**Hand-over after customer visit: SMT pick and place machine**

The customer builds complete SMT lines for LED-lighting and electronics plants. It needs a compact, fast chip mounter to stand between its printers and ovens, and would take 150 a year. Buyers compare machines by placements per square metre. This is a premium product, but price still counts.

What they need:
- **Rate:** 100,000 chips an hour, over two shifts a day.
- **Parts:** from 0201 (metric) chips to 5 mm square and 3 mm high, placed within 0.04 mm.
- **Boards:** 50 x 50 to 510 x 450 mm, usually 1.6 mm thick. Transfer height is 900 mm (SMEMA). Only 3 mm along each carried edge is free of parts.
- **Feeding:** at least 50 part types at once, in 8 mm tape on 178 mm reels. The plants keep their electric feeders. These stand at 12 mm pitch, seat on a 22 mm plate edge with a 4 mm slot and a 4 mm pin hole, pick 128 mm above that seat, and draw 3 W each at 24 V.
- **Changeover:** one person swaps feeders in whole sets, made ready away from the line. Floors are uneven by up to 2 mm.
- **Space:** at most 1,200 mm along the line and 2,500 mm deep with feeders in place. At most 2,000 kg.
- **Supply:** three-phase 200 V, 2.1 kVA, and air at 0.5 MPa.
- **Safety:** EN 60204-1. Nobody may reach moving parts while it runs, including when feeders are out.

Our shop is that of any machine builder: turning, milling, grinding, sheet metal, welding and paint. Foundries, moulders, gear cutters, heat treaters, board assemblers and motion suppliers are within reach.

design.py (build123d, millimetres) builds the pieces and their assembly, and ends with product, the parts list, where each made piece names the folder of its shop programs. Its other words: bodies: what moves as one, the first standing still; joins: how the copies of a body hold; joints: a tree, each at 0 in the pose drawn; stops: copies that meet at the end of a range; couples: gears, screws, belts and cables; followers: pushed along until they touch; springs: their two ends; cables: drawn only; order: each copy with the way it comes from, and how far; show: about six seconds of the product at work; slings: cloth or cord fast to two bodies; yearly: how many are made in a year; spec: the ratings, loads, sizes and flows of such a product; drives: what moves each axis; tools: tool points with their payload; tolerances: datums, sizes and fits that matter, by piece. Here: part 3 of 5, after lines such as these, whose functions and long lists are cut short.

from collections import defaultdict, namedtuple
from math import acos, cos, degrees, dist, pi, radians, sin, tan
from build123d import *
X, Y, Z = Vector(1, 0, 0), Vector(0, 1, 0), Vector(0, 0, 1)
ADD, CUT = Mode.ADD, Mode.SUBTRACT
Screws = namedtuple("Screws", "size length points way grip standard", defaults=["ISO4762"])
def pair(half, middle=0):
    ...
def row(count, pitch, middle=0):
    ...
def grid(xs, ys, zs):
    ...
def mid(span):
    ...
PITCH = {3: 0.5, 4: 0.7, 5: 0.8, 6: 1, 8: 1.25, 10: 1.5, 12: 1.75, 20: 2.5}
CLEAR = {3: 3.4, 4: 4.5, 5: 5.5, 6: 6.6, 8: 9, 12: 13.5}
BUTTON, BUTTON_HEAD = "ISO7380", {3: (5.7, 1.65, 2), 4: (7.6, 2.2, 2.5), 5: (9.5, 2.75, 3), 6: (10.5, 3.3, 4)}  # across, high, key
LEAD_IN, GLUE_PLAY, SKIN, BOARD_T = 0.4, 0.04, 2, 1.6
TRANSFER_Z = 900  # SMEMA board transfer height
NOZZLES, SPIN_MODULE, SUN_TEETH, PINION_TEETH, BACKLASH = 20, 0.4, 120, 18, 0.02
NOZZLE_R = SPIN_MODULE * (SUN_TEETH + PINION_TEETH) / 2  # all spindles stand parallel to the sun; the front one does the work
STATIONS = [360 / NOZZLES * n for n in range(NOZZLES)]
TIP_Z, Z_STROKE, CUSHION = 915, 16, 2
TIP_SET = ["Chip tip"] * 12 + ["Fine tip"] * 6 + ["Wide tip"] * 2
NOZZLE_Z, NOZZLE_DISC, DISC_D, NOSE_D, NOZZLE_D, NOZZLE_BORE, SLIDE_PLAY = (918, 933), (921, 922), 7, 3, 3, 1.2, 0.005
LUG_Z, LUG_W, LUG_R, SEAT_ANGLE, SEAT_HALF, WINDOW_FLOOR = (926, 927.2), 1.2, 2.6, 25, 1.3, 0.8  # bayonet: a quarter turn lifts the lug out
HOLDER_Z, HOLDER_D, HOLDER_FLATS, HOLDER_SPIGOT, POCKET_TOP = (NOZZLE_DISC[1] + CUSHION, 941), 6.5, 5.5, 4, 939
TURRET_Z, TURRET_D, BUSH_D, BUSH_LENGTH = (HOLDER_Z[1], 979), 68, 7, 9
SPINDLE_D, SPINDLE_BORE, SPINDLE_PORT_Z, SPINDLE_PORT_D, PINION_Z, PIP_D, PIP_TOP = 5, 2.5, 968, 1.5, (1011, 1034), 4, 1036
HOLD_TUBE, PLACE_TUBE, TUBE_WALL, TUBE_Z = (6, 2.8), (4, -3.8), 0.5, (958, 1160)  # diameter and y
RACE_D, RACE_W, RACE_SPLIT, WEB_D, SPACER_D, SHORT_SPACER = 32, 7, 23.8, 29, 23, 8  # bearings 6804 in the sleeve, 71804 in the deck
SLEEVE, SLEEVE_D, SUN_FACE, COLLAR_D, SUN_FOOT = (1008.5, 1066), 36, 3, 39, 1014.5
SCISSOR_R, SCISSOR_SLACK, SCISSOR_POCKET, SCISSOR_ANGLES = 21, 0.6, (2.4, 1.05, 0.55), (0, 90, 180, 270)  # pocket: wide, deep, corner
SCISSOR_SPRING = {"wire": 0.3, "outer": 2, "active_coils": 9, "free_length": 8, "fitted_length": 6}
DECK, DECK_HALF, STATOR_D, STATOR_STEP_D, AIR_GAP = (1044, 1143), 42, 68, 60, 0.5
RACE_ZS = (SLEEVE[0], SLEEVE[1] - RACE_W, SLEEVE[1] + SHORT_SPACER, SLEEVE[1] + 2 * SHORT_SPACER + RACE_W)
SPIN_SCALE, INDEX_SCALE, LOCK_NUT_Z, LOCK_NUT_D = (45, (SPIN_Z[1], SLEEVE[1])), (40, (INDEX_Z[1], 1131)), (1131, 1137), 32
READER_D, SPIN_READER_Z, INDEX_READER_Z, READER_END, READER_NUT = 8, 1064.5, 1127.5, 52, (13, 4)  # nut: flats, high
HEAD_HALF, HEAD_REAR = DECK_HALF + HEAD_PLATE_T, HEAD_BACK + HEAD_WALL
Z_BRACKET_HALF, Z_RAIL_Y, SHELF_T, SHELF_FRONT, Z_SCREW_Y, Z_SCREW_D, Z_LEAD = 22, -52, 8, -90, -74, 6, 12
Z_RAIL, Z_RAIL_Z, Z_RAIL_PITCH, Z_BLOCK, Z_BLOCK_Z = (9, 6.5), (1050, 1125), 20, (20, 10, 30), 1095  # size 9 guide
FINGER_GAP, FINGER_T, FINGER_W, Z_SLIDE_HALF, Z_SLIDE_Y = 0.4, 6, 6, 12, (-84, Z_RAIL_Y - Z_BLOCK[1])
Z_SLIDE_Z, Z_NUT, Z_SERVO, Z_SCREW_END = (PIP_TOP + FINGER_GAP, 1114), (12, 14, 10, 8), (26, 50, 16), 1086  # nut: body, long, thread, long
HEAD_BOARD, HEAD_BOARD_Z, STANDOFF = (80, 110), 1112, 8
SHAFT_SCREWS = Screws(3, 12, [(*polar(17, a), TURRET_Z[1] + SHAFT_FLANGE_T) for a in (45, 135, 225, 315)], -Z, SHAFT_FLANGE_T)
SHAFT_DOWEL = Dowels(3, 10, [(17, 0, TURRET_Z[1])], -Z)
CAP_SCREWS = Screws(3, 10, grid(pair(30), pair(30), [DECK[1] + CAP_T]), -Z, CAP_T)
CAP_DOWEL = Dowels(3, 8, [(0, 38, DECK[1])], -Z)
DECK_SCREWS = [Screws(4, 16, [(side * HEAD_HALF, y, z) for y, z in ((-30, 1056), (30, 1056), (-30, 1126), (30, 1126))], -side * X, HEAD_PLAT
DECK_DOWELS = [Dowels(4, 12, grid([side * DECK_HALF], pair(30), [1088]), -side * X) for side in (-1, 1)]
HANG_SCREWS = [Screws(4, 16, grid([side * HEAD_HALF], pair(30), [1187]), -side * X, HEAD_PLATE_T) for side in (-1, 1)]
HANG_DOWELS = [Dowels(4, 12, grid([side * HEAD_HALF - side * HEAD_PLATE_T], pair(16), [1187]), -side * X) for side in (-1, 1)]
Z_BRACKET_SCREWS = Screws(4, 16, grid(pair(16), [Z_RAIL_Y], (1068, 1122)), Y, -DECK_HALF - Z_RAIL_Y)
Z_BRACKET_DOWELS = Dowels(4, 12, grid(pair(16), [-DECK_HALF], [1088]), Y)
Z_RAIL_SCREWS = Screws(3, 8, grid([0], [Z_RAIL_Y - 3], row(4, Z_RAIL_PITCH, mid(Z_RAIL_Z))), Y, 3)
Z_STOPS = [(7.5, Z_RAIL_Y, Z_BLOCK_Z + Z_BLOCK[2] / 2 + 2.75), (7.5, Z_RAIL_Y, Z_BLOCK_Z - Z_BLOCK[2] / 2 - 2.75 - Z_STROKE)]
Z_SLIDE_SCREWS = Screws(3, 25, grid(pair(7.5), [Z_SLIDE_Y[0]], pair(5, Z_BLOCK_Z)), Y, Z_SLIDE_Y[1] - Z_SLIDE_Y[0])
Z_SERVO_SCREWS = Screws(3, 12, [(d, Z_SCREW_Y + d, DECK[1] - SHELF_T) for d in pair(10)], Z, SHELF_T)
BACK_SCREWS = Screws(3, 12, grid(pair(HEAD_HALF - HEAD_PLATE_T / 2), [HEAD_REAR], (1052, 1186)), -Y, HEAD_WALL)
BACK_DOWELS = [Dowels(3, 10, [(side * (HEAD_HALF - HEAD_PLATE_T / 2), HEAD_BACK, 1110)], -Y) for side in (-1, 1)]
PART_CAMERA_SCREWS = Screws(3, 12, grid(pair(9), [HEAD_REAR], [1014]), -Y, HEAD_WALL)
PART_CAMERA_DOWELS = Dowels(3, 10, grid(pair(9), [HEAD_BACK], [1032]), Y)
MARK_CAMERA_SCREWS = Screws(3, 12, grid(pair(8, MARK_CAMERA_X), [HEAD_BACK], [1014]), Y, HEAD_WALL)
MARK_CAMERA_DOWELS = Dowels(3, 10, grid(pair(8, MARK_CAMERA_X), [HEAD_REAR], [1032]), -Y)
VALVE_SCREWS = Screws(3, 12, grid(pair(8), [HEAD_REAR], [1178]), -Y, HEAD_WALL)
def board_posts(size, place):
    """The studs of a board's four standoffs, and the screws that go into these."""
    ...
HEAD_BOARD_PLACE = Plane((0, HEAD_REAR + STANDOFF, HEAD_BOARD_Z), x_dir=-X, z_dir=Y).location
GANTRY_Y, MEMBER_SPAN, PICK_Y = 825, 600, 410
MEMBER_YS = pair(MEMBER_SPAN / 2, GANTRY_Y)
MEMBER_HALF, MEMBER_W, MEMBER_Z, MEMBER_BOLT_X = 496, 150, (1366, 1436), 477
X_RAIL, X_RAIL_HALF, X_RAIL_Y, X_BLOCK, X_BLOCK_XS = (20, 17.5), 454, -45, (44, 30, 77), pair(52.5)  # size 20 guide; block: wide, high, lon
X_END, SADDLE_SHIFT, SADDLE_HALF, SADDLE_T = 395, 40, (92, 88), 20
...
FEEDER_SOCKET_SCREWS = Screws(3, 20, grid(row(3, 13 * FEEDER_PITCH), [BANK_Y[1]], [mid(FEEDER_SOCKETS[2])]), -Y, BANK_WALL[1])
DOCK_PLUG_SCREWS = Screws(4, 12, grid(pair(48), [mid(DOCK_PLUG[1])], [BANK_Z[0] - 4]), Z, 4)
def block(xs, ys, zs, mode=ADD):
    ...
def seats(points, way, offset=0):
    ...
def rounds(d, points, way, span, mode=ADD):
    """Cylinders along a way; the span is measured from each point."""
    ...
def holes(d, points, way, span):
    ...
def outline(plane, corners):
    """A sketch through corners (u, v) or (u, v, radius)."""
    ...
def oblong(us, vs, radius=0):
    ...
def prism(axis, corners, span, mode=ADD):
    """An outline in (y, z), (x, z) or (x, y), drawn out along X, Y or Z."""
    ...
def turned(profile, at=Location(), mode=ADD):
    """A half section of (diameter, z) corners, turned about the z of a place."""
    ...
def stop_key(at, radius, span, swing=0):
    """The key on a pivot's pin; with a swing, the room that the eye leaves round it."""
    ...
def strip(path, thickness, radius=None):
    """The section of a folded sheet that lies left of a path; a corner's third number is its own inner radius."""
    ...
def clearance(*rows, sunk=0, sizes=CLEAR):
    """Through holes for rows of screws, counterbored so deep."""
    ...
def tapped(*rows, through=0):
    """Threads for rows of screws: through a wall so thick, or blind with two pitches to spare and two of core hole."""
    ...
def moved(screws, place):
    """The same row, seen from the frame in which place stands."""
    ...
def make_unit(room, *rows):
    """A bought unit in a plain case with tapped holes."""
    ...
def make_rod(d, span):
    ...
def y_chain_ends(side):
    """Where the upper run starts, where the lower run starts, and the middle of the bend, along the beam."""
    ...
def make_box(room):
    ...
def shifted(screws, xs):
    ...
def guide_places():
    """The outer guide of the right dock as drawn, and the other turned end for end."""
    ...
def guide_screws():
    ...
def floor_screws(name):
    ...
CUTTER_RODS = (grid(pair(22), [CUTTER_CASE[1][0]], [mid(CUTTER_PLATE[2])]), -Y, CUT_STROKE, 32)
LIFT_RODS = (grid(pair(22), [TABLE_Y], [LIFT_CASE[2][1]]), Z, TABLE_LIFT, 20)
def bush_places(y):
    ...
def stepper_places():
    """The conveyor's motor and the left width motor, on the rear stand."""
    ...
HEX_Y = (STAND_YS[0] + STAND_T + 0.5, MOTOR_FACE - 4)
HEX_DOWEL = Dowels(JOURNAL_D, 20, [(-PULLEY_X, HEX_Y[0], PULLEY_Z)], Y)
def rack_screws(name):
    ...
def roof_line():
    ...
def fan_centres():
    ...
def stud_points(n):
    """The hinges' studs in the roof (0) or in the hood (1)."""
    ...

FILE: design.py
def make_roof():
    flanges = (ROOF_Y[0] + 24, ROOF_Y[1] - ROOF_FLANGE - 8)
    with BuildPart() as roof:
        prism("X", strip([(ROOF_Y[1] + ROOF_FLANGE, WALL_Z[1] + SKIN), *roof_line()], SKIN), pair(ROOF_HALF))
        for side in (-1, 1):
            block((side * (ROOF_HALF - 4 * SKIN), side * ROOF_HALF), (flanges[0] - 3, flanges[1] + 3), (HEIGHT - SKIN, HEIGHT), CUT)
            prism("Y", [(side * x, *rest) for x, *rest in strip([(ROOF_HALF, HEIGHT - ROOF_FLANGE), (ROOF_HALF, HEIGHT), (ROOF_HALF - 6 * SKIN, HEIGHT)], SKIN)], flanges)
        for x in FAN_XS:
            holes(FAN_BORE, [(x, y, z) for _, y, z in fan_centres()], -Z, (0, SKIN))
            clearance(moved(FAN_SCREWS, Pos(x, 0, 0)))
        holes(POLE_D + 0.3, [TOWER_AT], -Z, (0, SKIN))
        clearance(ROOF_TAIL_SCREWS)
        tapped(*ROOF_SIDE_SCREWS, through=SKIN)
        holes(HINGE_STUDS[0].size, stud_points(0), Y, (0, SKIN))
    return roof.part


def make_roof_side(side):
    foot, span = MEMBER_Z[1], (side * ROOF_HALF, side * INNER)
    with BuildPart() as wall:
        prism("X", [(ROOF_Y[1], foot + 3 * SKIN), *roof_line()[1:4], (HOOD_Y, foot), (ROOF_FOOT[0] - 3, foot), (ROOF_FOOT[0] - 3, foot + 3 * SKIN)], span)
        prism("Y", [(side * x, *rest) for x, *rest in strip([(INNER - 26, foot), (INNER, foot), (INNER, foot + 5 * SKIN)], SKIN)], ROOF_FOOT)
        clearance(ROOF_SIDE_SCREWS[side > 0], *[moved(ROOF_FOOT_SCREWS, Pos(0, y, 0)) for y in MEMBER_YS])
    return wall.part


def make_fan_tray():
    top = HEIGHT - SKIN
    with BuildPart() as tray:
        prism("Z", oblong(pair(FAN_SIZE / 2), pair(FAN_SIZE, FAN_Y), 5), (top - FAN_T, top))
        holes(FAN_BORE, fan_centres(), -Z, (SKIN, SKIN + FAN_T))
        rounds(44, fan_centres(), -Z, (SKIN + 2, SKIN + FAN_T))
        block(pair(3), pair(FAN_SIZE - 1, FAN_Y), (top - FAN_T, top - FAN_T + 4))
        tapped(FAN_SCREWS)
    return tray.part


def make_filter_cover():
    (xs, ys, high), top = FILTER, HEIGHT + FILTER[2]
    with BuildPart() as cover:
        prism("Z", oblong(xs, [FAN_Y + y for y in ys], 3), (HEIGHT, top))
        with Locations(*grid([0], row(15, 14, FAN_Y), [top - high / 2])):
            Box(FAN_BORE - 16, 9, high, mode=CUT)
        clearance(FAN_SCREWS, sunk=high)
    return cover.part


def make_tower_pole():
    foot, lamp = LAMP_FOOT - HEIGHT, LAMP_Z - HEIGHT
    with BuildPart() as pole:
        turned([(12, -14), (POLE_D, -14), (POLE_D, 0), (40, 0), (40, 4), (POLE_D, 8), (POLE_D, foot - 26), (28, foot - 26), (30, foot), (LAMP_D, foot, 3), (LAMP_D, lamp), (0, lamp), (0, foot), (12, foot)])
    return pole.part


def make_lamp(high=LAMP_H):
    return make_rod(LAMP_D, (0, high))


def make_rear_cover():
    with BuildPart() as cover:
        prism("X", strip([(BACK_Y + SKIN, BED_Z[0] + 22), (BACK_Y + SKIN, WALL_Z[1]), (ROOF_Y[1] + SKIN, WALL_Z[1])], SKIN), pair(INNER - SEAM))
        clearance(REAR_COVER_SCREWS)
        tapped(ROOF_TAIL_SCREWS, through=SKIN)
    return cover.part


def make_rear_door():
    with BuildPart() as door:
        block(pair(DOOR_XS[1] - SEAM), (BACK_Y, BACK_Y + SKIN), (WALL_Z[0], BED_Z[0] + 20))
        with Locations(*grid(pair(80), [BACK_Y + SKIN / 2], row(10, 16, 300))):  # air inlet
            Box(130, SKIN, 6, mode=CUT)
        clearance(DOOR_SCREWS)
    return door.part


def make_hood_frame():
    (half, (sill, head), corner), span = HOOD_OPENING, (HOOD_Y, HOOD_Y + SKIN)
    with BuildPart() as frame:
        block(pair(HOOD_HALF), span, HOOD_Z)
        prism("Y", [(-half, sill, 5), (half, sill, 5), (half, head, corner), (-half, head, corner)], span, CUT)
        tapped(PANE_SCREWS, through=SKIN)
        holes(HINGE_STUDS[1].size, stud_points(1), Y, (0, SKIN))
        clearance(FLAP_SCREWS, BOW_SCREWS)
    return frame.part


def make_window():
    with BuildPart() as window:
        prism("Y", oblong(pair(HOOD_HALF), (PANE_FOOT, HOOD_Z[1]), 2), (HOOD_Y - PANE_T, HOOD_Y))
        clearance(PANE_SCREWS)
    return window.part


def make_flap():
    (_, knee, toe), (xs, zs) = FLAP_PATH, FLAP_SLOT
    slope = Plane((0, *toe), x_dir=X, z_dir=X.cross(Vector(0, *knee) - Vector(0, *toe)))
    with BuildPart() as flap:
        prism("X", strip(FLAP_PATH, SKIN), pair(HOOD_HALF))
        for side in (-1, 1):
            extrude(outline(slope, oblong([side * x for x in xs], [z - toe[1] for z in zs])), 2 * SKIN, both=True, mode=CUT)
        clearance(BOW_SCREWS)
        tapped(FLAP_SCREWS, through=SKIN)
    return flap.part


def make_bow_handle():
    face = FLAP_PATH[0][0]
    half = [(BOW_HALF, face), (BOW_HALF, face - BOW_REACH, 22), (-BOW_HALF, face - BOW_REACH, 22), (-BOW_HALF, face)]
    inner = [(24 - BOW_HALF, face), (24 - BOW_HALF, face - BOW_REACH + 12, 12), (BOW_HALF - 24, face - BOW_REACH + 12, 12), (BOW_HALF - 24, face)]
    with BuildPart() as handle:
        prism("Z", half + inner, BOW_Z)
        fillet([edge for edge in handle.edges() if edge.center().Y < face - 0.01 and abs(edge.center().Z - mid(BOW_Z)) > 1], 4)
        tapped(BOW_SCREWS)
    return handle.part


def make_hinge_leaf(side):
    """The leaf on the roof (side 1) has the outer knuckles and the pin."""
    (long, wide, thick), (y, z), face, axis = HINGE_LEAF, HINGE_AT, HOOD_Y + SKIN, [(0, *HINGE_AT)]
    with BuildPart() as leaf:
        block(pair(long / 2), (face, face + thick), (z + side * 5.5, z + side * (wide + 2)))
        for span in ((-long / 2, -15.1), (15.1, long / 2)) if side > 0 else (pair(15),):
            rounds(HINGE_D, axis, X, span)
            block(span, (y, face + thick), (z + side * 0.5, z + side * 4.5))
            block(span, (face, face + thick), (z + side * 0.5, z + side * 5.5))
        rounds(4 + 0.04 * (side < 0), axis, X, pair(long / 2), ADD if side > 0 else CUT)
        stop_key(Plane(axis[0], z_dir=X).location, 3.3, pair(15), HOOD_OPEN * (side < 0))
        clearance(HINGE_STUDS[side < 0])
    return leaf.part


def make_hood_switch():
    with BuildPart() as switch:
        block(*HOOD_SWITCH)
        clearance(HOOD_SWITCH_SCREWS)
    return switch.part


# ================================================================ Monitor and controls; a control is drawn along z, from its panel's face

def make_swivel_base():
    (x, y), (foot, top), axis = SWIVEL_AT, SWIVEL_Z, [(*SWIVEL_AT, 0)]
    with BuildPart() as base:
        block((BAND_X[0], BAND_X[0] + 20), (-4, 0), SWIVEL_Z)
        for span in ((foot + 20, foot + 30), (top - 30, top - 20)):
            rounds(SWIVEL_D, axis, Z, span)
            block(pair(SWIVEL_D / 2, x), (y, -4), span)
        rounds(8, axis, Z, (foot + 20, top - 20))
        stop_key(Pos(x, y, 0), 6, (foot + 31, top - 31))
        clearance(SWIVEL_SCREWS)
    return base.part


def make_swivel_arm():
    (x, y), span, back = SWIVEL_AT, (SWIVEL_Z[0] + 30.05, SWIVEL_Z[1] - 30.05), MONITOR[1][1]
    with BuildPart() as arm:
        prism("Y", oblong(pair(50, mid(MONITOR[0])), (span[0], mid(MONITOR[2]) + 50), 6), (back, back + 5))
        block((mid(MONITOR[0]) + 45, x), (back, y + 4), span)
        rounds(SWIVEL_D, [(x, y, 0)], Z, span)
        holes(8.04, [(x, y, 0)], Z, span)
        stop_key(Pos(x, y, 0), 6, span, SWIVEL_OPEN)
        clearance(VESA_SCREWS)
    return arm.part


def screen_room():
    xs, (front, _), zs = MONITOR
    return (pair(SCREEN[0] / 2, mid(xs)), (front, front + 4), pair(SCREEN[1] / 2, mid(zs)))


def make_monitor():
    with BuildPart() as case:
        prism("Y", oblong(MONITOR[0], MONITOR[2], 4), MONITOR[1])
        block(*screen_room(), CUT)
        tapped(VESA_SCREWS)
    return case.part


def make_screen():
    xs, (front, back), zs = screen_room()
    return make_box((xs, (front + 2, back), zs))


def make_stop_bezel():
    with BuildPart() as bezel:
        turned([(0, -12), (PANEL_HOLE_D, -12), (PANEL_HOLE_D, 0), (58, 0), (58, 2), (28, 2), (28, 10), (12.1, 10), (12.1, 6), (16.1, 6), (16.1, 3 - STOP_STROKE), (0, 3 - STOP_STROKE)])
    return bezel.part


def make_stop_button():
    with BuildPart() as button:
        turned([(0, 3), (16, 3), (16, 6), (12, 6), (12, 11 + STOP_STROKE), (40, 11 + STOP_STROKE), (40, 27, 4), (0, 29)])
    return button.part


def make_switch_block(side, deep):
    with BuildPart() as contacts:
        prism("Z", oblong(pair(side / 2), pair(side / 2), 3), (-SKIN - deep, -SKIN))
        holes(PANEL_HOLE_D, [(0, 0, -SKIN)], -Z, (0, 12))
    return contacts.part


def make_isolator_front():
    with BuildPart() as front:
        prism("Z", oblong(pair(33), pair(33), 4), (0, 10))
        rounds(PANEL_HOLE_D, [(0, 0, 0)], Z, (-12, 0))
        holes(10.06, [(0, 0, 0)], Z, (-4, 10))
        stop_key(Location(), 9, (2, 8), 90)
    return front.part


def make_isolator_knob():
    with BuildPart() as knob:
        turned([(0, -4), (10, -4), (10, 10.1), (56, 10.1), (54, 22, 3), (0, 22)])
        prism("Z", oblong((-27, 32), pair(7), 5), (20, 42))
        stop_key(Location(), 9, (2.1, 7.9))
    return knob.part


# ================================================================ Tape-setting fixture and centre cover

def make_fixture_base():
    with BuildPart() as base:
        prism("Y", oblong(FIXTURE_X, FIXTURE_Z, 2), (-FIXTURE_T, 0))
        clearance(FIXTURE_SCREWS)
        clearance(ARM_SCREWS, sunk=FIXTURE_T)
    return base.part


def make_fixture_arm():
    with BuildPart() as arm:
        block(ARM_X, (ARM_END, -FIXTURE_T), ARM_Z)
        for x in row(3, 12, mid(ARM_X) + 3):
            prism("Z", oblong(pair(4.2, x), (-150, -30), 3.5), (ARM_Z[1] - ARM_GROOVE, ARM_Z[1]), CUT)
        tapped(ARM_SCREWS, ARM_END_SCREWS, ARM_CHEEK_SCREWS)
    return arm.part


def make_fixture_cheek():
    span, (front, back), (foot, top) = (ARM_X[0] - CHEEK_T, ARM_X[0]), *PADDLE[1:]
    with BuildPart() as cheek:
        prism("X", [(-FIXTURE_T - 2, ARM_Z[1]), (-160, ARM_Z[1], 10), (front, top), (front, foot), (back + 6, foot), (-70, 858, 20), (-FIXTURE_T - 2, 862)], span)
        holes(16, [(span[0], -70, 872), (span[0], -205, 845)], X, (0, CHEEK_T))
        clearance(ARM_CHEEK_SCREWS, PADDLE_SCREWS)
    return cheek.part


def make_fixture_paddle():
    return make_unit(((ARM_X[0], ARM_X[0] + PADDLE[0]), *PADDLE[1:]), PADDLE_SCREWS, PADDLE_FACE_SCREWS)


def make_centre_cover():
    with BuildPart() as cover:
        prism("X", strip(CENTRE_PATH, SKIN), pair(CENTRE_HALF))
        holes(16, [(0, CENTRE_PATH[-1][0], 854)], Y, (0, SKIN))
        clearance(CENTRE_SCREWS)
    return cover.part


# ================================================================ Trolley

def handle_screws(side):
    return Screws(6, 35, grid([side * UPRIGHT_X], [HANDLE_PATH[0][0]], HANDLE_BOLT_ZS), -side * X, TROLLEY_T + HANDLE_D, BUTTON)


def make_runner(span, castor_y):
    wide, high, wall = RUNNER_SECTION
    with BuildPart() as tube:
        prism("Y", oblong(pair(wide / 2), (RUNNER_FOOT, RUNNER_TOP), wall + 1), span)
        prism("Y", oblong(pair(wide / 2 - wall), (RUNNER_FOOT + wall, RUNNER_TOP - wall), 1), span, CUT)
        tapped(moved(CASTOR_SCREWS, Pos(0, castor_y, 0)), through=wall)
    return tube.part


def make_runner_cap():
    inner, outer, span = RUNNER_X - RUNNER_SECTION[0] / 2, POST_X + 31, (RUNNER_Y[0] - RUNNER_CAP_T, RUNNER_Y[0])
    with BuildPart() as cap:
        prism("Y", [(inner, RUNNER_FOOT), (outer, RUNNER_FOOT, 5), (outer, 215, 5), (POST_X - 33, 215), (POST_X - 33, RUNNER_TOP), (inner, RUNNER_TOP)], span)
        tapped(POST_SCREWS, through=RUNNER_CAP_T)
    return cap.part


def make_castor_fork():
    axle = (CASTOR_TRAIL, WHEEL_D / 2)
    with BuildPart() as fork:
        prism("Z", oblong(pair(29), pair(35), 5), (RUNNER_FOOT - 3, RUNNER_FOOT))
        rounds(46, [(0, 0, 0)], Z, (WHEEL_D + 3, RUNNER_FOOT - 3))
        for side in (-1, 1):
            prism("X", [(-16, WHEEL_D + 6), (16, WHEEL_D + 6), (axle[0] + 14, axle[1] - 10, 10), (axle[0] - 12, axle[1] - 10, 10)], (side * (WHEEL_W / 2 + 0.1), side * (WHEEL_W / 2 + 3)))
        rounds(10, [(0, *axle)], X, pair(WHEEL_W / 2 + 3.5))
        clearance(CASTOR_SCREWS)
    return fork.part


def make_castor_wheel():
    with BuildPart() as wheel:
        turned([(10.06, -WHEEL_W / 2), (WHEEL_D, -WHEEL_W / 2, 6), (WHEEL_D, WHEEL_W / 2, 6), (10.06, WHEEL_W / 2)])
    return wheel.part


def make_post():
    face = POST_SCREWS.points[0][1]
    with BuildPart() as post:
        prism("Y", oblong(pair(30, POST_X), (RUNNER_TOP, 208), 6), (face, face + POST_SCREWS.grip))
        rounds(POST_D, [(POST_X, POST_Y, 0)], Z, POST_Z)
        rounds(15, [(POST_X, POST_Y, 0)], Z, (35, POST_Z[0]))
        clearance(POST_SCREWS)
    return post.part


def make_post_knob():
    with BuildPart() as knob:
        turned([(0, POST_Z[1]), (20, POST_Z[1]), (20, POST_Z[1] + 6), (32, POST_TOP, 3), (0, POST_TOP)])
    return knob.part


def make_trolley_side():
    front, (near, far), top = REEL_FLOOR_Y[0], COLUMN_Y, BEARER_Z[0]
    with BuildPart() as plate:
        prism("X", [(RUNNER_Y[0], RUNNER_TOP), (REAR_LEG_Y[1] - 20, RUNNER_TOP), (far, 260, 20), (far, top), (near, top), (near, BOX_TOP, 10), (-150, BOX_TOP, 10), (front, 310, 10), (front, 225), (RUNNER_Y[0], 215)],
              pair(TROLLEY_T / 2))
        holes(12, grid([0], [HANDLE_PATH[0][0]], HANDLE_BOLT_ZS[:1]) + grid([0], [HANDLE_PATH[0][0]], HANDLE_BOLT_ZS[1:]), X, pair(TROLLEY_T))
    return plate.part


def make_upright(side):
    inner, (front, back) = SIDE_X + TROLLEY_T, UPRIGHT_Y
    with BuildPart() as upright:
        prism("Z", [(side * x, *rest) for x, *rest in strip([(inner, front), (UPRIGHT_X, front), (UPRIGHT_X, back), (inner, back)], TROLLEY_T)], (RUNNER_TOP, UPRIGHT_TOP))
        clearance(handle_screws(side))
    return upright.part


def make_trolley_handle():
    with BuildPart() as handle:
        with BuildLine(Plane.YZ) as path:
            FilletPolyline(*HANDLE_PATH, radius=HANDLE_BEND)
        with BuildSketch(Plane((0, *HANDLE_PATH[0]), z_dir=Z)):
            Circle(HANDLE_D / 2)
            Circle(HANDLE_D / 2 - HANDLE_WALL, mode=CUT)
        sweep(path=path.line)
        holes(CLEAR[6], grid([0], [HANDLE_PATH[0][0]], HANDLE_BOLT_ZS), X, pair(HANDLE_D))
    return handle.part


def make_grip():
    with BuildPart() as grip:
        turned([(GRIP[2], -GRIP[1]), (GRIP[0], -GRIP[1]), (GRIP[0], 4, 3), (0, 4), (0, 0), (GRIP[2], 0)])
    return grip.part


def make_bin_tray():
    half = [(x, z) for x, z in zip(TRAY_HALVES, (TRAY_FLOOR, RUNNER_TOP, RUNNER_TOP))]
    with BuildPart() as tray:
        prism("Y", strip([(-x, z) for x, z in half[::-1]] + half, SKIN), (RUNNER_Y[0], REAR_LEG_Y[1]))
        tapped(BIN_STOPS, through=SKIN)
    return tray.part


def bin_section():
    (floor, rim), foot = BIN_HALVES, TRAY_FLOOR + SKIN
    return [(-rim, BIN_TOP), (-floor, foot, BIN_T), (floor, foot, BIN_T), (rim, BIN_TOP)]


def make_bin_trough():
    with BuildPart() as trough:
        prism("Y", strip(bin_section(), BIN_T), (BIN_Y[0] + BIN_T, BIN_Y[1] - BIN_T))
    return trough.part


def pull_outline(inset):
    return oblong(pair(PULL[0] / 2 - inset), pair(PULL[1] / 2 - inset, PULL_Z), 9 - inset)


def make_bin_end():
    with BuildPart() as end:
        prism("Y", [(x, z, *[r + BIN_T for r in radius]) for x, z, *radius in bin_section()], (0, BIN_T))
        prism("Y", pull_outline(3), (0, BIN_T), CUT)
    return end.part


def make_bin_pull():
    with BuildPart() as pull:
        prism("Y", pull_outline(0), (-2, 0))
        prism("Y", pull_outline(3.2), (0, 14))
        prism("Y", pull_outline(4.7), (-2, 12.5), CUT)
        for side in (-1, 1):
            wall = PULL_Z + side * (PULL[1] / 2 - 3.2)
            prism("X", [(BIN_T + 0.1, wall), (BIN_T + 0.1, wall + side * 0.7), (BIN_T + 5, wall)], pair(15))
    return pull.part


def make_reel_floor():
    with BuildPart() as floor:
        prism("X", strip([(REEL_FLOOR_Y[0], REEL_FLOOR_Z + REEL_LIP), (REEL_FLOOR_Y[0], REEL_FLOOR_Z), (REEL_FLOOR_Y[1], REEL_FLOOR_Z)], SKIN), pair(SIDE_X))
    return floor.part


def make_divider():
    foot, front, back, span = REEL_FLOOR_Z + SKIN, REEL_FLOOR_Y[0] + 10, REEL_FLOOR_Y[1] - 5, pair(DIVIDER_T / 2)
    with BuildPart() as divider:
        prism("X", [(front, foot), (back, foot), (back, 320, 10), (-120, BOX_TOP, 40), (-190, BOX_TOP - 18, 30), (front + 22, BOX_TOP + 2, 6), (front, BOX_TOP + 2, 6)], span)
        holes(ROD_D + 0.4, [(0, *rod) for rod in RODS], X, span)
        holes(TOP_ROD_D + 0.2, [(0, TOP_ROD[0], TOP_ROD[1] + 0.1)], X, span)
    return divider.part


def make_comb_bar():
    wide, deep, pitch = COMB_NOTCH
    with BuildPart() as comb:
        block(pair(SIDE_X), (0, TROLLEY_T), COMB_Z)
        with Locations(*grid(row(41, pitch), [TROLLEY_T / 2], [COMB_Z[1] - deep / 2])):
            Box(wide, TROLLEY_T, deep, mode=CUT)
    return comb.part


def make_bank_bearer():
    with BuildPart() as bearer:
        block(pair(SIDE_X + TROLLEY_T), pair(BEARER_SECTION[0] / 2, BEARER_YS[0]), BEARER_Z)
        holes(CLEAR[SHOULDER[0]], BANK_SCREWS.points, Z, (0, BANK_SCREWS.grip))
    return bearer.part


def make_shoulder_screw():
    (shank, long, _), (across, high, key) = SHOULDER, SHOULDER_HEAD
    with BuildPart() as screw:
        turned([(0, -BANK_SCREWS.length), (BANK_SCREWS.size, -BANK_SCREWS.length), (BANK_SCREWS.size, -long), (shank, -long), (shank, 0), (across, 0), (across, high), (0, high)])
        with BuildSketch(Plane.XY.offset(high)):
            RegularPolygon(key / 2, 6, major_radius=False)
        extrude(amount=-0.55 * high, mode=CUT)
    return screw.part


def make_bank():
    """Each feeder has a slot, a pin hole, and the latch groove below."""
    (front, back), (foot, top), (wide, deep) = BANK_Y, BANK_Z, BANK_SLOT
    with BuildPart() as bank:
        prism("Z", [(-BANK_HALF, front), (BANK_HALF, front), (BANK_HALF, back - 12), (BANK_HALF - 3, back), (3 - BANK_HALF, back), (-BANK_HALF, back - 12)], BANK_Z)
        block(pair(BANK_WALL[0]), (WALL_FACE, back), (top, BANK_WALL[2]))
        with BuildSketch(Plane.XY.offset(top)):
            with Locations(*[(x, (front - 10 + BANK_SLOT_END) / 2) for x in FEEDER_XS]):
                SlotOverall(BANK_SLOT_END - front + 10, wide, rotation=90)
        extrude(amount=-deep, mode=CUT)
        block(pair(BANK_HALF), BANK_CATCH, (foot, foot + CATCH_DEPTH), CUT)
        holes(BANK_PIN_D, grid(FEEDER_XS, [WALL_FACE], [BANK_PIN_Z]), Y, (0, BANK_WALL[1]))
        holes(LOCK_PIN_D, [(LOCK_X, mid(GUIDE_Y), 0)], Z, BANK_Z)
        holes(8, BANK_LEADS, Z, (0, top - foot))
        clearance(FEEDER_SOCKET_SCREWS)
        tapped(BANK_SCREWS, DOCK_PLUG_SCREWS, board_posts(IO_BOARD, BANK_BOARD_PLACE)[0])
    return bank.part

def make_feeder():
    (foot, seat), sockets, under, (neck, nose) = BANK_Z, FEEDER_SOCKETS, BANK_Z[0] - 0.2, FEEDER_NOSE
    latch = [(BANK_Y[0] - 0.5, seat), (BANK_Y[0] - 0.5, under), (BANK_CATCH[0] + 0.1, under), (BANK_CATCH[0] + 0.1, foot + 0.6), (BANK_CATCH[1], under), (BANK_CATCH[1], under - 1.5), (100, under - 1.5)]
    head = [(0, FEEDER_TOP), (neck - 30, FEEDER_TOP), (neck, TRANSFER_Z), (nose, TRANSFER_Z, 8), (nose, BANK_WALL[2] + 3), (WALL_FACE, BANK_WALL[2] + 3)]
    with BuildPart() as feeder:
        prism("X", [*latch, *FEEDER_TAIL, *head, (WALL_FACE, sockets[2][1] + 1), (sockets[1][0], sockets[2][1] + 1), (sockets[1][0], seat)], pair(FEEDER_W / 2))
        block(pair(BANK_SLOT[0] / 2 - 0.03), (BANK_Y[0] + 5, BANK_SLOT_END - 5), (seat - BANK_SLOT[1] + 0.5, seat))
        rounds(BANK_PIN_D - 0.04, [(0, WALL_FACE, BANK_PIN_Z)], Y, (0, 12))
        block(pair(TAPE_W / 2 + 0.3), (-80, 0), (680, TAPE_END[1] + 8), CUT)
        block(pair(1.5), pair(1.5, PICK_Y), (TRANSFER_Z - 1.5, TRANSFER_Z), CUT)
    return feeder.part


def make_feeder_lever():
    edge = FEEDER_TAIL[4:7]
    with BuildPart() as lever:
        prism("X", [*edge, (-87, 851), (-88, 824), (-96, 817, 4), (-88, 805), (-82, 763)], pair(4))
    return lever.part


def make_tape_guide():
    """The steel track along a feeder's back, with its rollers and the shutter round the pick window."""
    neck, nose = FEEDER_NOSE
    back = [FEEDER_TAIL[-1], (0, FEEDER_TOP), (neck - 30, FEEDER_TOP), (neck, TRANSFER_Z), (nose - 10, TRANSFER_Z)]
    with BuildPart() as guide:
        prism("X", back + [(y, z + 0.6) for y, z in back[::-1]], pair(3))
        for y, z in ((-62, 882), (50, 892), (140, 892), (215, 892), (300, 892)):
            block(pair(4), pair(6, y), (z - 3.5, z + 4))
        block(pair(2), pair(2, PICK_Y), (TRANSFER_Z, TRANSFER_Z + 1), CUT)
        add(make_feeder(), mode=CUT)
    return guide.part


def make_reel():
    """A full reel, with its tape drawn up to the feeder."""
    centre, end, wound = Vector(REEL_Y, REEL_Z), Vector(TAPE_END), REEL_D / 2 - 5
    leaving = centre + (end - centre).normalized().rotate(Axis.Z, degrees(acos(wound / (end - centre).length))) * wound
    with BuildPart() as reel:
        turned([(13, -REEL_W / 2), (REEL_D, -REEL_W / 2), (REEL_D, 1 - REEL_W / 2), (2 * wound + 0.4, 1 - REEL_W / 2), (2 * wound + 0.4, REEL_W / 2 - 1), (REEL_D, REEL_W / 2 - 1), (REEL_D, REEL_W / 2), (13, REEL_W / 2)],
               Plane((0, REEL_Y, REEL_Z), z_dir=X).location)
        prism("X", strip([TAPE_END, tuple(leaving)[:2]], TAPE_T), pair(TAPE_W / 2))
    return reel.part


# ================================================================ Layout: where each copy stands, and the order of assembly

PLACES, BODIES, FASTENERS = defaultdict(list), defaultdict(list, frame=[]), {}
JOINS, JOINTS, STOPS, COUPLES, FOLLOWERS, SPRINGS, SLINGS, DRIVES, TOOLS, CABLES = ([] for _ in range(10))
HERE, HALF_TURN = Location(), Rot(0, 0, 180)


def spot(place, *point):
    return [round(v, 3) for v in (place * Pos(*point)).position]


def heading(place, way):
    return spot(Rot(*place.orientation), way)


def new(piece, body, *places):
    """Stands copies of a piece in a body, and gives their names."""
    names = [f"{piece}-{len(PLACES[piece]) + n + 1}" for n in range(len(places))]
    PLACES[piece] += places
    BODIES[body] += names
    return names


def join(copies, other, how):
    JOINS.extend([copy, other, how] for copy in copies)


def joint(name, kind, on, at, axis, travel=None, **words):
    JOINTS.append({"name": name, "type": kind, "on": on, "moves": name, "at": list(at), "axis": list(axis), **({"range": travel} if travel else {}), **words})


def drive(name, by, rated, peak, speed, **words):
    DRIVES.append({"joint": name, "by": by, "rated": rated, "peak": peak, "speed": speed, **words})


def stop(name, at, *between):
    STOPS.append({"joint": name, "at": at, "between": list(between)})


def cable(d, finish, *runs):
    """runs: (body, place, points) in turn."""
    points = [(body, spot(place, *point)) for body, place, some in runs for point in some]
    ways = [(Vector(points[min(n + 1, len(points) - 1)][1]) - Vector(points[max(n - 1, 0)][1])).normalized() for n in range(len(points))]
    CABLES.append({"d": d, "finish": finish, "through": [[body, point, [round(v, 3) for v in way]] for (body, point), way in zip(points, ways)]})


class Steps(list):
    """Steps of assembly for pieces that are drawn in one place and move with one body."""

    def __init__(self, body="frame", place=HERE):
        super().__init__()
        self.body, self.place = body, place

    def enter(self, copies, way=None, travel=0, **words):
        self.append({"put": list(copies), **({"from": heading(self.place, way), "travel": travel} if way else {}), **words})
        return copies

    def new(self, piece, *places, body=None):
        return new(piece, body or self.body, *[self.place * place for place in places or [HERE]])

    def put(self, piece, way=None, travel=0, at=(HERE,), body=None, **words):
        return self.enter(self.new(piece, *at, body=body), way, travel, **words)

    def group(self, name, steps, way=None, travel=0, **words):
        self.append({"group": name, "steps": list(steps)})
        self.enter([f"@{name}"], way, travel, **words)

    def aside(self, body=None, place=HERE):
        return Steps(body or self.body, self.place * place)

    def screw(self, *rows, body=None):
        for screws in rows:
            name = f"{ {BUTTON: 'Button screw', 'ISO4026': 'Set screw'}.get(screws.standard, 'Screw')} M{screws.size}x{screws.length}"
            FASTENERS[name] = {"bought": f"{screws.standard} M{screws.size}x{screws.length}", "finish": "zinc steel"}
            names = self.put(name, -screws.way, screws.length + 5, seats(screws.points, -screws.way), body)
        return names

    def dowel(self, dowels, into):
        name = f"Dowel {dowels.size}x{dowels.length}"
        FASTENERS[name] = {"bought": f"ISO2338 {dowels.size}x{dowels.length}"}
        join(self.put(name, -dowels.way, dowels.length + 5, seats(dowels.points, dowels.way, -dowels.length / 2)), into, "press")


def copies(name, piece):
    return [place * piece for place in PLACES[name]]


def made(name, material, finish, **words):
    return {name: {"folder": name.lower().replace(" ", "_"), "material": material, "finish": finish, **words}}


def bought(name, title, finish, grams, *threads, **words):
    return {name: {"bought": title, "finish": finish, "grams": grams, **({"threads": [t for some in threads for t in some]} if threads else {}), **words}}


def thread(male, d, pitch, points, way, span):
    return [{"male": male, "d": d, "pitch": pitch, "from": list(Vector(p) + way * span[0]), "to": list(Vector(p) + way * span[1])} for p in points]


def takes(screws):
    """The threads of a bought unit that a row of screws goes into."""
    return thread(False, screws.size, PITCH[screws.size], screws.points, screws.way, (screws.grip, screws.length + 2 * PITCH[screws.size]))


def fit_board(steps, piece, size, place):
    studs, screws = board_posts(size, place)
    steps.put("Head standoff" if piece == "Head board" else "Standoff", -studs.way, 12, seats(studs.points, -studs.way))
    steps.put(piece, -studs.way, 20, [place])
    steps.screw(screws)


def fit_bearing(steps, name, inner_body, outer_body, place, way, travel):
    return steps.enter(steps.new(f"{name} inner ring", place, body=inner_body) + steps.new(f"{name} outer ring", place, body=outer_body), way, travel)


def fit_spindles(side, head):
    """Twenty spindles, each with two bushes, a return spring, a holder and a sprung nozzle; gives the spindles' names."""
    turret, stations = f"{side} turret", [Rot(0, 0, angle) * Pos(0, -NOZZLE_R, 0) for angle in STATIONS]
    bodies = [f"{side} spindle {n + 1}" for n in range(NOZZLES)]
    nozzle_bodies = [f"{side} nozzle", *bodies[1:]]

    def each(piece, owners, z=0):
        return [head.new(piece, station * Pos(0, 0, z), body=body)[0] for station, body in zip(stations, owners)]
    core = head.put("Turret", body=turret)[0]
    for z, way in ((TURRET_Z[0], -Z), (TURRET_Z[1] - BUSH_LENGTH, Z)):
        join(head.enter(each("Spindle bush", [turret] * NOZZLES, z), way, 15), core, "press")
    rotor = head.aside(turret)
    rotor.dowel(SHAFT_DOWEL, core)
    rotor.put("Turret shaft", Z, 15)
    rotor.screw(SHAFT_SCREWS)
    head += rotor
    springs = head.enter(each("Spindle spring", bodies, TURRET_Z[1]), Z, 170)
    spindles = head.enter(each("Spindle", bodies), Z, 205)
    holders = head.enter(each("Nozzle holder", bodies), -Z, 10)
    cushions = head.enter(each("Nozzle spring", bodies, NOZZLE_Z[1]), -Z, 20)
    nozzles, twist = each("Nozzle", nozzle_bodies), 1.9
    for nozzle, station, body, kind in zip(nozzles, stations, nozzle_bodies, TIP_SET):
        head.enter([nozzle], path=[[0, 0, twist], [0, 0, -15]], lead=-4 * twist, at=spot(head.place * station, 0, 0, TIP_Z))
        join(head.put(kind, -Z, 6, [station], body), nozzle, "glue")
    for n, (body, station) in enumerate(zip(bodies, stations)):
        place = head.place * station
        if n:
            joint(body, "hinge", turret, spot(place, 0, 0, mid(TURRET_Z)), Z)
        else:
            joint(body, "turn-slide", turret, spot(place, 0, 0, mid(TURRET_Z)), Z, {"slide": [FINGER_GAP - Z_STROKE, 0]})
        SPRINGS.append({"copy": springs[n], "from": [turret, spot(place, 0, 0, TURRET_Z[1])], "to": [body, spot(place, 0, 0, PINION_Z[0])]})
        SPRINGS.append({"copy": cushions[n], "from": [nozzle_bodies[n], spot(place, 0, 0, NOZZLE_Z[1])], "to": [body, spot(place, 0, 0, POCKET_TOP)]})
    place = head.place * stations[0]
    joint(nozzle_bodies[0], "slide", bodies[0], spot(place, 0, 0, LUG_Z[1]), Z, [0, CUSHION])
    for at in (0, CUSHION):
        stop(nozzle_bodies[0], at, nozzles[0], holders[0])
    TOOLS.append({"on": nozzles[0], "at": spot(place, 0, 0, TIP_Z), "payload_kg": 0.001})
    return dict(zip([f"{bodies[0]}.turn", *bodies[1:]], spindles))


def build_head(side, place):
    carriage, turret, spin, slide, screw = (f"{side} {name}" for name in ("Y", "turret", "spin", "Z", "Z screw"))
    head = Steps(carriage, place)
    spindles = fit_spindles(side, head)
    shaft = f"Turret shaft-{len(PLACES['Turret shaft'])}"

    sun = head.aside(spin)
    sleeve = sun.put("Sun sleeve")[0]
    sun.put("Scissor spring", -Z, 12, [Rot(0, 0, angle) * Pos(SCISSOR_R, SCISSOR_SPRING["fitted_length"] / 2, SUN_FOOT) * Rot(90, 0, 0) for angle in SCISSOR_ANGLES])
    sun.put("Sun ring", -Z, 12, [Rot(0, 0, degrees(BACKLASH / (SPIN_MODULE * SUN_TEETH / 2)))])
    for piece, way in (("Sun collar", -Z), ("Spin rotor", Z), ("Spin scale", Z)):
        join(sun.put(piece, way, 30), sleeve, "glue")
    housing = head.aside()
    deck = housing.put("Deck")[0]
    stators = housing.put("Spin stator", -Z, 25) + housing.put("Index stator", Z, 50)
    join(stators, deck, "glue")
    for dowels in (CAP_DOWEL, Z_BRACKET_DOWELS, *DECK_DOWELS):
        housing.dowel(dowels, deck)

    # The deck's bearings stand back to back; the spacer between them is ground to the deck's web, so that the lock nut sets their preload.
    for name, steps, seat, bearing, spacer, (lower, upper) in ((f"{side} sun", sun, sleeve, "Turret", "Long spacer", RACE_ZS[:2]), (f"{side} housing", housing, deck, "Deck", "Short spacer", RACE_ZS[2:])):
        join(fit_bearing(steps, bearing, turret, steps.body, Pos(0, 0, lower), -Z, 45)[1:], seat, "press")
        steps.put(spacer, Z, 70, [Pos(0, 0, lower + RACE_W)], turret)
        join(fit_bearing(steps, bearing, turret, steps.body, Pos(0, 0, upper), Z, 60)[1:], seat, "press")
        head.group(name, steps, Z, 140)
        head.put("Short spacer", Z, 100, [Pos(0, 0, upper + RACE_W)], turret)
    rotor = head.put("Index rotor", Z, 50, body=turret)
    join(rotor + head.put("Index scale", Z, 40, body=turret), shaft, "glue")
    head.put("Lock nut", Z, 20, body=turret)
    for piece, d, z in (("Spin reader", SPIN_SCALE[0], SPIN_READER_Z), ("Index reader", INDEX_SCALE[0], INDEX_READER_Z)):
        head.put(piece, Y, 30, seats([(0, d / 2 + AIR_GAP, z)], Y))
        head.put("Reader nut", Y, 15, seats([(0, DECK_HALF, z)], Y))
    cap = head.put("Head cap", Z, 15)[0]
    head.screw(CAP_SCREWS)
    pintle = head.aside()
    body = pintle.put("Distributor")[0]
    tubes = pintle.put("Hold tube", Z, 15, [Pos(0, HOLD_TUBE[1], 0)]) + pintle.put("Place tube", Z, 15, [Pos(0, PLACE_TUBE[1], 0)])
    head.group(f"{side} distributor", pintle, -Z, 255)
    for other in (body, cap):
        join(tubes, other, "glue")
    join(tubes, head.put("Vacuum fitting", Z, 12)[0], "press")

    lift = head.aside()
    lift.put("Z bracket")
    lift.put("Z rail", -Y, 45)
    lift.screw(Z_RAIL_SCREWS)
    servo = lift.enter(lift.new("Z servo") + lift.new("Z ball screw", Pos(0, Z_SCREW_Y, 0), body=screw) + lift.new("Z ball nut", Pos(0, Z_SCREW_Y, Z_SLIDE_Z[1]), body=slide), Z, 65)
    lift.screw(Z_SERVO_SCREWS)
    runner = lift.put("Z block", -Z, 75, body=slide)[0]
    ends = lift.put("Z stop", -Y, 12, seats(Z_STOPS, -Y))
    finger = lift.put("Z slide", -Z, 80, body=slide)[0]
    lift.screw(Z_SLIDE_SCREWS, body=slide)
    head.group(f"{side} Z unit", lift, -Y, 30)
    head.screw(Z_BRACKET_SCREWS)

    joint(turret, "hinge", carriage, spot(place, 0, 0, RACE_ZS[3]), Z)
    joint(spin, "hinge", turret, spot(place, 0, 0, mid(SLEEVE)), Z)
    joint(slide, "slide", carriage, spot(place, 0, Z_RAIL_Y - Z_RAIL[1] / 2, Z_BLOCK_Z), Z, [-Z_STROKE, 0])
    joint(screw, "hinge", carriage, spot(place, 0, Z_SCREW_Y, DECK[1]), Z)
    for at, end in zip((0, -Z_STROKE), ends):
        stop(slide, at, runner, end)
    COUPLES.append({"follows": screw, "drive": slide, "ratio": -360 / Z_LEAD, "between": servo[1:], "unit": True})
    COUPLES.extend({"follows": name, "drive": spin, "ratio": -SUN_TEETH / PINION_TEETH, "between": [spindle, sleeve]} for name, spindle in spindles.items())
    FOLLOWERS.append({"joint": f"{side} spindle 1.slide", "between": [next(iter(spindles.values())), finger], "toward": 1})
    drive(turret, [stators[1], rotor[0]], 1.2, 3.6, 4500)
    drive(spin, [stators[0], f"Spin rotor-{len(PLACES['Spin rotor'])}"], 0.5, 1.5, 4500, **{"with": turret})
    drive(slide, servo[:2], 45, 134, 1200)
    return head


def close_head(side, head):
    """The side plates that hang a head from its carriage, and the plate with its cameras, valve and board."""
    plates = head.put("Head plate", -X, 15, [Pos(-DECK_HALF - HEAD_HALF, 0, 0)]) + head.put("Head plate", X, 15)
    head.screw(*DECK_SCREWS, *HANG_SCREWS)
    for dowels, plate in zip(BACK_DOWELS, plates):
        head.dowel(dowels, plate)
    back = head.aside()
    plate = back.put("Camera plate")[0]
    for piece, dowels, screws in (("Part camera", PART_CAMERA_DOWELS, PART_CAMERA_SCREWS), ("Mark camera", MARK_CAMERA_DOWELS, MARK_CAMERA_SCREWS), ("Head valve", None, VALVE_SCREWS)):
        if dowels:
            back.dowel(dowels, plate)
        back.put(piece, screws.way, 15)
        back.screw(screws)
    fit_board(back, "Head board", HEAD_BOARD, HEAD_BOARD_PLACE)
    head.group(f"{side} camera plate", back, Y, 70)
    head.screw(BACK_SCREWS)


def beam_place(side):
    return Pos(HEAD_XS[side], GANTRY_Y, 0) * (HERE if side == "left" else HALF_TURN)


def carriage_place(side):
    return Pos(HEAD_XS[side], HEAD_YS[side], 0) * (HERE if side == "left" else HALF_TURN)


def saddle_place(side, y):
    return Pos(HEAD_XS[side] + SADDLE_SHIFT * (1 if side == "left" else -1), y, 0)


def build_beam(side):
    """A beam with its saddles, carriage and head; gives its steps and its first coil."""
    across, along, n = f"{side} X", f"{side} Y", ("left", "right").index(side)
    beam = Steps(across, beam_place(side))
    casting = beam.put("Beam")[0]
    beam.put("Y rail", -Z, 20, [HERE, Pos(2 * Y_RAIL_XS[1], 0, 0)])
    track = beam.put("Y track", -Z, 25)[0]
    beam.screw(Y_RAIL_SCREWS, Y_TRACK_SCREWS)
    join(beam.put("Y scale", -Z, 25), casting, "glue")
    beam.dowel(SADDLE_DOWELS, casting)
    coils = []
    for k, y in enumerate(MEMBER_YS):
        saddle = Steps(across, saddle_place(side, y))
        saddle.put("Saddle")
        saddle.put("X block", Z, 30, [HERE, Pos(2 * X_BLOCK_XS[1], 0, 0)])
        coils += saddle.put("X coil", Z, 30)
        saddle.put("X reader", Z, 30)
        saddle.screw(X_BLOCK_SCREWS, X_COIL_SCREWS, X_READER_SCREWS)
        saddle.put("X dog", -X_DOGS[n].way, 15, seats(X_DOGS[n].points, -X_DOGS[n].way))
        beam.group(f"{side} saddle {k + 1}", saddle, Z, 20)
    beam.screw(SADDLE_SCREWS)

    carriage = Steps(along, carriage_place(side))
    plate = carriage.put("Carriage")[0]
    carriage.put("Y block", Z, 30, [Pos(x, y, 0) for x in (0, 2 * Y_RAIL_XS[1]) for y in (0, 2 * Y_BLOCK_YS[1])])
    coil = carriage.put("Y coil", Z, 30)[0]
    carriage.put("Y reader", Z, 30)
    carriage.screw(Y_BLOCK_SCREWS, Y_COIL_SCREWS, Y_READER_SCREWS)
    for dowels in HANG_DOWELS:
        carriage.dowel(dowels, plate)
    head = build_head(side, Pos(HEAD_XS[side], HEAD_YS[side], 0))
    head.group(f"{side} carriage", carriage, Z, 30)
    close_head(side, head)
    plug = Steps(along, carriage.place)
    plug.put("Head plug", -Z, 25)
    plug.screw(HEAD_PLUG_SCREWS)
    head += plug
    beam.group(f"{side} head", head, Y, 620)
    ends = []
    for name, place in (("near", HALF_TURN), ("far", HERE)):
        end = beam.aside(place=place)
        end.put("Stop bracket")
        ends += end.put("Y stopper", -Y, 15, seats(Y_STOPPER.points, -Y))
        beam.group(f"{side} {name} stop", end, -Z, 20)
        beam.screw(moved(STOP_BRACKET_SCREWS, place))
    beam.put("Junction box", Z, 20)
    chain = beam.put(f"{side.title()} Y chain", X, 100)[0]
    beam.screw(JUNCTION_SCREWS, Y_CHAIN_SCREWS[0])
    beam.screw(moved(Y_CHAIN_SCREWS[1], Pos(0, y_chain_ends(side)[1] - CHAIN_TAB, 0)), body=along)
    SLINGS.append([chain, across, along])

    travel = [round(y - HEAD_YS[side], 1) for y in pair(Y_TRAVEL, GANTRY_Y)]
    joint(along, "slide", across, (HEAD_XS[side], HEAD_YS[side], BEAM_FOOT), Y, travel)
    for at, end in zip(travel, ends[::-1] if n else ends):
        stop(along, at, plate, end)
    drive(along, [track, coil], 120, 350, 2000)
    return beam, coils[0]


def build_gantry():
    gantry, members = Steps(), []
    for y in MEMBER_YS:
        member = Steps(place=Pos(0, y, 0))
        bar = member.put("Cross member")[0]
        member.put("X rail", -Z, 20)
        track = member.put("X track", -Z, 25)[0]
        member.screw(X_RAIL_SCREWS, X_TRACK_SCREWS)
        join(member.put("X scale", -Z, 25), bar, "glue")
        members.append((member, track))
    gantry.group("front member", members[0][0])
    for n, side in enumerate(HEAD_XS):
        (beam, coil), name, other, sign = build_beam(side), f"{side} X", f"{list(HEAD_XS)[1 - n]} X", 1 - 2 * n
        gantry.group(f"{side} beam", beam, -sign * X, 330)
        if not n:
            gantry.group("rear member", members[1][0], X, 330)
        travel = [x - HEAD_XS["left"] for x in X_RANGE]
        joint(name, "slide", "frame", (HEAD_XS[side], GANTRY_Y, MEMBER_Z[0]), sign * X, travel, after={other: travel[0]})
        stop(name, travel[0], f"Beam-{n + 1}", f"X stopper-{2 * n + 1}")
        stop(name, travel[1], f"X dog-{2 * n + 1}", f"Saddle-{3 - 2 * n}")
        drive(name, [members[0][1], coil], 400, 1100, 1500)
    gantry.put("Chain arm", Z, 20, [Pos(0, GANTRY_Y, 0)])
    gantry.screw(*[moved(CHAIN_ARM_SCREWS, Pos(0, y, 0)) for y in MEMBER_YS])
    for side, place in (("left", Pos(0, GANTRY_Y, 0)), ("right", Pos(0, GANTRY_Y, 0) * HALF_TURN)):
        SLINGS.append([gantry.put("X chain", at=[place], in_place="threaded")[0], "frame", f"{side} X"])
        gantry.screw(moved(X_CHAIN_SCREWS[0], place))
        gantry.screw(moved(X_CHAIN_SCREWS[1], beam_place(side)), body=f"{side} X")
    return gantry


def build_base():
    base = Steps()
    frames = base.put("Left frame")
    plates = base.put("Floor plate", X, 30) + base.put("Bulkhead", -Y, 30) + base.put("Bed", Z, 30)
    frames += base.put("Right frame", X, 30)
    for frame in frames:  # fillet welds
        join(plates, frame, "weld")
    join(plates[::2], plates[1], "weld")
    join(base.put("Bed pad", Z, 700, [HERE, Pos(0, sum(BED_PAD[1]), 0) * HALF_TURN]), plates[2], "weld")
    for side, frame in zip((-1, 1), frames):
        join(base.put("Foot pad", -Z, 30, [Pos(side * FOOT_X, y, 0) for y in FOOT_YS]), frame, "weld")
        join(base.put("Seat pad", Z, 90, [Pos(0, y, 0) * Rot(0, 0, 90 - 90 * side) for y in MEMBER_YS]), frame, "weld")
    for x in pair(FOOT_X):
        for y in FOOT_YS:
            foot = base.aside(place=Pos(x, y, 0))
            foot.put("Levelling foot")
            foot.put("Foot nut", Z, 65, [Pos(0, 0, WALL_Z[0] - PAD_SIZE[2] - 18)])
            base.group(f"foot {len(PLACES['Foot nut'])}", foot, -Z, 60)
    for n, y in enumerate(MEMBER_YS):
        for k, point in enumerate(MEMBER_DOWELS.points):
            base.dowel(MEMBER_DOWELS._replace(points=[(point[0], y, point[2])]), f"Seat pad-{2 * k + n + 1}")
    for studs in X_STOPPERS.values():
        base.put("X stopper", -studs.way, 15, seats(studs.points, -studs.way))
    return base


def air_slide(steps, name, kind, at, way, stroke, force, speed):
    """A bought cylinder's case and moving part, with their joint."""
    unit = steps.new(f"{kind} cylinder", at[0]) + steps.new(f"{kind} piston", at[0], body=name)
    joint(name, "slide", "frame", spot(steps.place, *at[1]), way, [0, stroke])
    for end in (0, stroke):
        stop(name, end, *unit)
    drive(name, unit, force, force, speed)
    return unit


def build_docks():
    docks = Steps()
    for n, (side, x) in enumerate(TROLLEY_XS.items()):
        dock = docks.aside(place=Pos(x, 0, 0))
        dock.put("Tape chute", -Y, 500)
        dock.screw(CHUTE_SCREWS)
        dock.put("Dock socket", -Y, 400)
        dock.screw(DOCK_SOCKET_SCREWS)
        dock.put("Fixed blade", Z, 700)
        dock.screw(FIXED_BLADE_SCREWS)
        cutter = dock.aside()
        cutter.enter(air_slide(cutter, f"{side} cutter", "Cutter", (HERE, CUTTER_RODS[0][0]), -Y, CUT_STROKE, 800, 200))
        cutter.put("Moving blade", -Z, 20, body=f"{side} cutter")
        cutter.screw(MOVING_BLADE_SCREWS, body=f"{side} cutter")
        dock.group(f"{side} cutter unit", cutter, Z, 700)
        dock.screw(CUTTER_SCREWS)
        dock.put("Dock guide", Z, 700, guide_places())
        dock.screw(*guide_screws())
        lock = Pos(LOCK_X, mid(GUIDE_Y), GUIDE_TOP)
        dock.enter(air_slide(dock, f"{side} lock", "Lock", (lock, lock.position), Z, LOCK_STROKE, 45, 100), Z, 25)
        table = docks.aside(place=Pos(TABLE_XS[n], 0, 0))
        table.enter(air_slide(table, f"{side} table", "Table", (HERE, LIFT_RODS[0][0]), Z, TABLE_LIFT, 310, 75), Z, 700)
        table.screw(LIFT_SCREWS)
        table.body = f"{side} table"
        plate = table.put("Support table", Z, 650)[0]
        table.screw(TABLE_SCREWS)
        join(table.put("Support pin", Z, 650, [Pos(u, PIN_Y, TABLE_TOP) for u in PIN_XS]), plate, "magnet")
        docks += dock + table
    docks.put("Reject cup", Z, 650, seats(CUP_SCREWS.points, Z, -CUP_FLOOR))
    docks.screw(CUP_SCREWS)
    return docks

def build_rail(name, body, wheel_body):
    """A conveyor rail with its belt and wheels; the rear one faces the front one."""
    rear = body != "frame"
    face = FRONT_RAIL_Y + BOARD_WIDTH * rear
    way = -Y if rear else Y
    rail = Steps(body)
    plate = rail.put("Conveyor rail", at=[Pos(0, face + RAIL_T * rear, 0)])[0]
    inside = Pos(0, face, 0) * (HALF_TURN if rear else HERE)
    stud = seats([(PULLEY_X, face, PULLEY_Z)], way)[0]
    hub = Plane((-PULLEY_X, face, PULLEY_Z), x_dir=X, z_dir=way).location
    rings = fit_bearing(rail, "Pulley", wheel_body, body, hub * Pos(0, 0, -PULLEY_RACE[3]), way, 12)
    pulley = rail.put("Drive pulley", way, 12, [hub], wheel_body)[0]
    JOINS.extend([[rings[1], plate, "glue"], [rings[0], pulley, "press"]])
    idler = rail.enter(rail.new("Idler stud", stud) + rail.new("Idler", stud, body=f"{name} idler"), way, 14)[1]
    rail.put("Belt strip", way, 12, [inside])
    rail.screw(moved(STRIP_SCREWS, inside))
    belt = rail.put("Belt", at=[inside], in_place="wound")[0]
    rail.put("Rail lip", Z, 10, [inside])
    rail.screw(moved(LIP_SCREWS, inside))
    joint(f"{name} idler", "hinge", body, spot(stud, 0, 0, 3), Y)
    COUPLES.append({"follows": f"{name} idler", "drive": wheel_body, "between": [idler, pulley], "belt": belt})
    return rail, plate, pulley


def build_conveyor():
    conveyor, width = Steps(), "rail width"
    front, _, _ = build_rail("front", "frame", "conveyor")
    front.put("Board sensor", Y, 25, [Pos(x, 0, 0) for x in SENSOR_XS])
    front.screw(*shifted(SENSOR_SCREWS, SENSOR_XS))
    conveyor.group("front rail", front)
    places = [[Pos(0, y, 0), Pos(0, y + STAND_T, 0) * HALF_TURN] for y in STAND_YS]
    stands = conveyor.put("Conveyor stand", -Y, 20, places[0])
    conveyor.screw(moved(RAIL_SCREWS, Pos(0, FRONT_RAIL_Y, 0)))
    bushes = [(-PULLEY_X, PULLEY_Z), (-LEAD_X, WAY_Z), (LEAD_X, WAY_Z)]
    for bush, stand in zip(conveyor.put("Stand bush", -Y, 25, seats([(x, STAND_YS[0] + STAND_T, z) for x, z in bushes], -Y)), stands[:1] + stands):
        join([bush], stand, "press")
    rods = conveyor.put("Guide rod", Y, 45, seats(grid(pair(WAY_X), [STAND_YS[0]], [WAY_Z]), Y))
    conveyor.screw(*[moved(ROD_SCREW, place) for place in places[0]])
    ends = [(-WAY_X, FRONT_RAIL_Y + BOARD_WIDTHS[0] - COLLAR[1], WAY_Z), (-WAY_X, FRONT_RAIL_Y + BOARD_WIDTHS[1] + RAIL_T + WAY_BUSH[1][1], WAY_Z)]
    collars = conveyor.put("Stop collar", Y, 500, seats(ends[:1], Y))
    rear, plate, pulley = build_rail("rear", width, "rear pulley")
    face = FRONT_RAIL_Y + BOARD_WIDTH
    sliders = rear.put("Linear bush", Y, 20, bush_places(face + RAIL_T))
    rear.screw(*[moved(BUSH_SCREWS, place) for place in bush_places(face + RAIL_T)])
    nuts = rear.put("Lead nut", Y, 20, seats(grid(pair(LEAD_X), [face + RAIL_T], [WAY_Z]), Y))
    conveyor.group("rear rail", rear, Y, 300)
    collars += conveyor.put("Stop collar", Y, 60, seats(ends[1:], Y))
    join(collars, rods[0], "clamp")
    conveyor.put("Conveyor stand", Y, 30, places[1])
    conveyor.screw(*[moved(ROD_SCREW, place) for place in places[1]])
    motors = [Pos(x, MOTOR_FACE, WAY_Z) for x in pair(LEAD_X)]
    for side, place, nut in zip(TROLLEY_XS, motors, nuts):
        unit = conveyor.enter(conveyor.new("Width motor", place) + conveyor.new("Lead screw", place, body=f"{side} lead screw"), Y, 560)
        conveyor.screw(moved(STEPPER_SCREWS, place))
        joint(f"{side} lead screw", "hinge", "frame", spot(place, 0, 0, 0), Y)
        COUPLES.append({"follows": f"{side} lead screw", "drive": width, "ratio": -360 / LEAD_PITCH, "between": [unit[1], nut], "unit": True})
    shaft, place = conveyor.aside("conveyor"), stepper_places()[0]
    motor = shaft.enter(shaft.new("Conveyor motor", place, body="frame") + shaft.new("Conveyor motor shaft", place))
    hexagon = shaft.put("Hexagon shaft", -Y, 30, [Plane((-PULLEY_X, HEX_Y[0], PULLEY_Z), x_dir=X, z_dir=Y).location])[0]
    shaft.screw(HEX_SCREW)
    shaft.dowel(HEX_DOWEL, hexagon)
    conveyor.group("conveyor drive", shaft, Y, 560)
    conveyor.screw(moved(STEPPER_SCREWS, place))
    travel = [w - BOARD_WIDTH for w in BOARD_WIDTHS]
    joint(width, "slide", "frame", (-WAY_X, face, WAY_Z), Y, travel)
    joint("conveyor", "hinge", "frame", (-PULLEY_X, FRONT_RAIL_Y, PULLEY_Z), Y)
    joint("rear pulley", "hinge", width, (-PULLEY_X, face, PULLEY_Z), Y)
    COUPLES.append({"follows": "rear pulley", "drive": "conveyor", "ratio": 1, "between": [pulley, hexagon]})
    stop(width, travel[0], plate, collars[0])
    stop(width, travel[1], sliders[0], collars[1])
    drive(width, ["Width motor-1", "Lead screw-1"], 300, 400, 30)
    drive("conveyor", motor, 0.4, 0.5, 1800)
    return conveyor, [moved(STAND_SCREWS, place) for two in places for place in two]


def build_electrics():
    bay = Steps()
    for name in FLOOR_UNITS:
        bay.put(name, Y, 700)
        bay.screw(floor_screws(name))
    bay.put("Rack plate", Y, 350)
    bay.screw(RACK_SCREWS, EARTH_SCREW)
    for name, (xs, *_) in RACK_UNITS.items():
        bay.put(name, Y, 300, [Pos(x, 0, 0) for x in xs])
        bay.screw(*shifted(rack_screws(name), xs))
    fit_board(bay, "IO board", IO_BOARD, RACK_BOARD_PLACE)
    bay.put("Service bracket", Y, 100)
    bay.screw(SERVICE_SCREWS)
    bay.put("Air unit", Y, 100)
    bay.screw(AIR_UNIT_SCREWS)
    bay.put("Cable gland", at=seats(GLAND_POINTS, Z), path=[[0, 0, 15], [0, 150, 0]])
    return bay


def fit_control(steps, name, point, pieces, kind, travel):
    """A panel switch: its front, its moving part, and the block that screws on behind the panel."""
    place = Plane(point, x_dir=X, z_dir=-Y).location
    unit = steps.enter(steps.new(pieces[0], place) + steps.new(pieces[1], place, body=name), -Y, 20)
    steps.put(pieces[2], Y, 20, [place])
    joint(name, kind, "frame", point, Y, travel, holds_by=unit)
    for end in travel:
        stop(name, end, *unit)
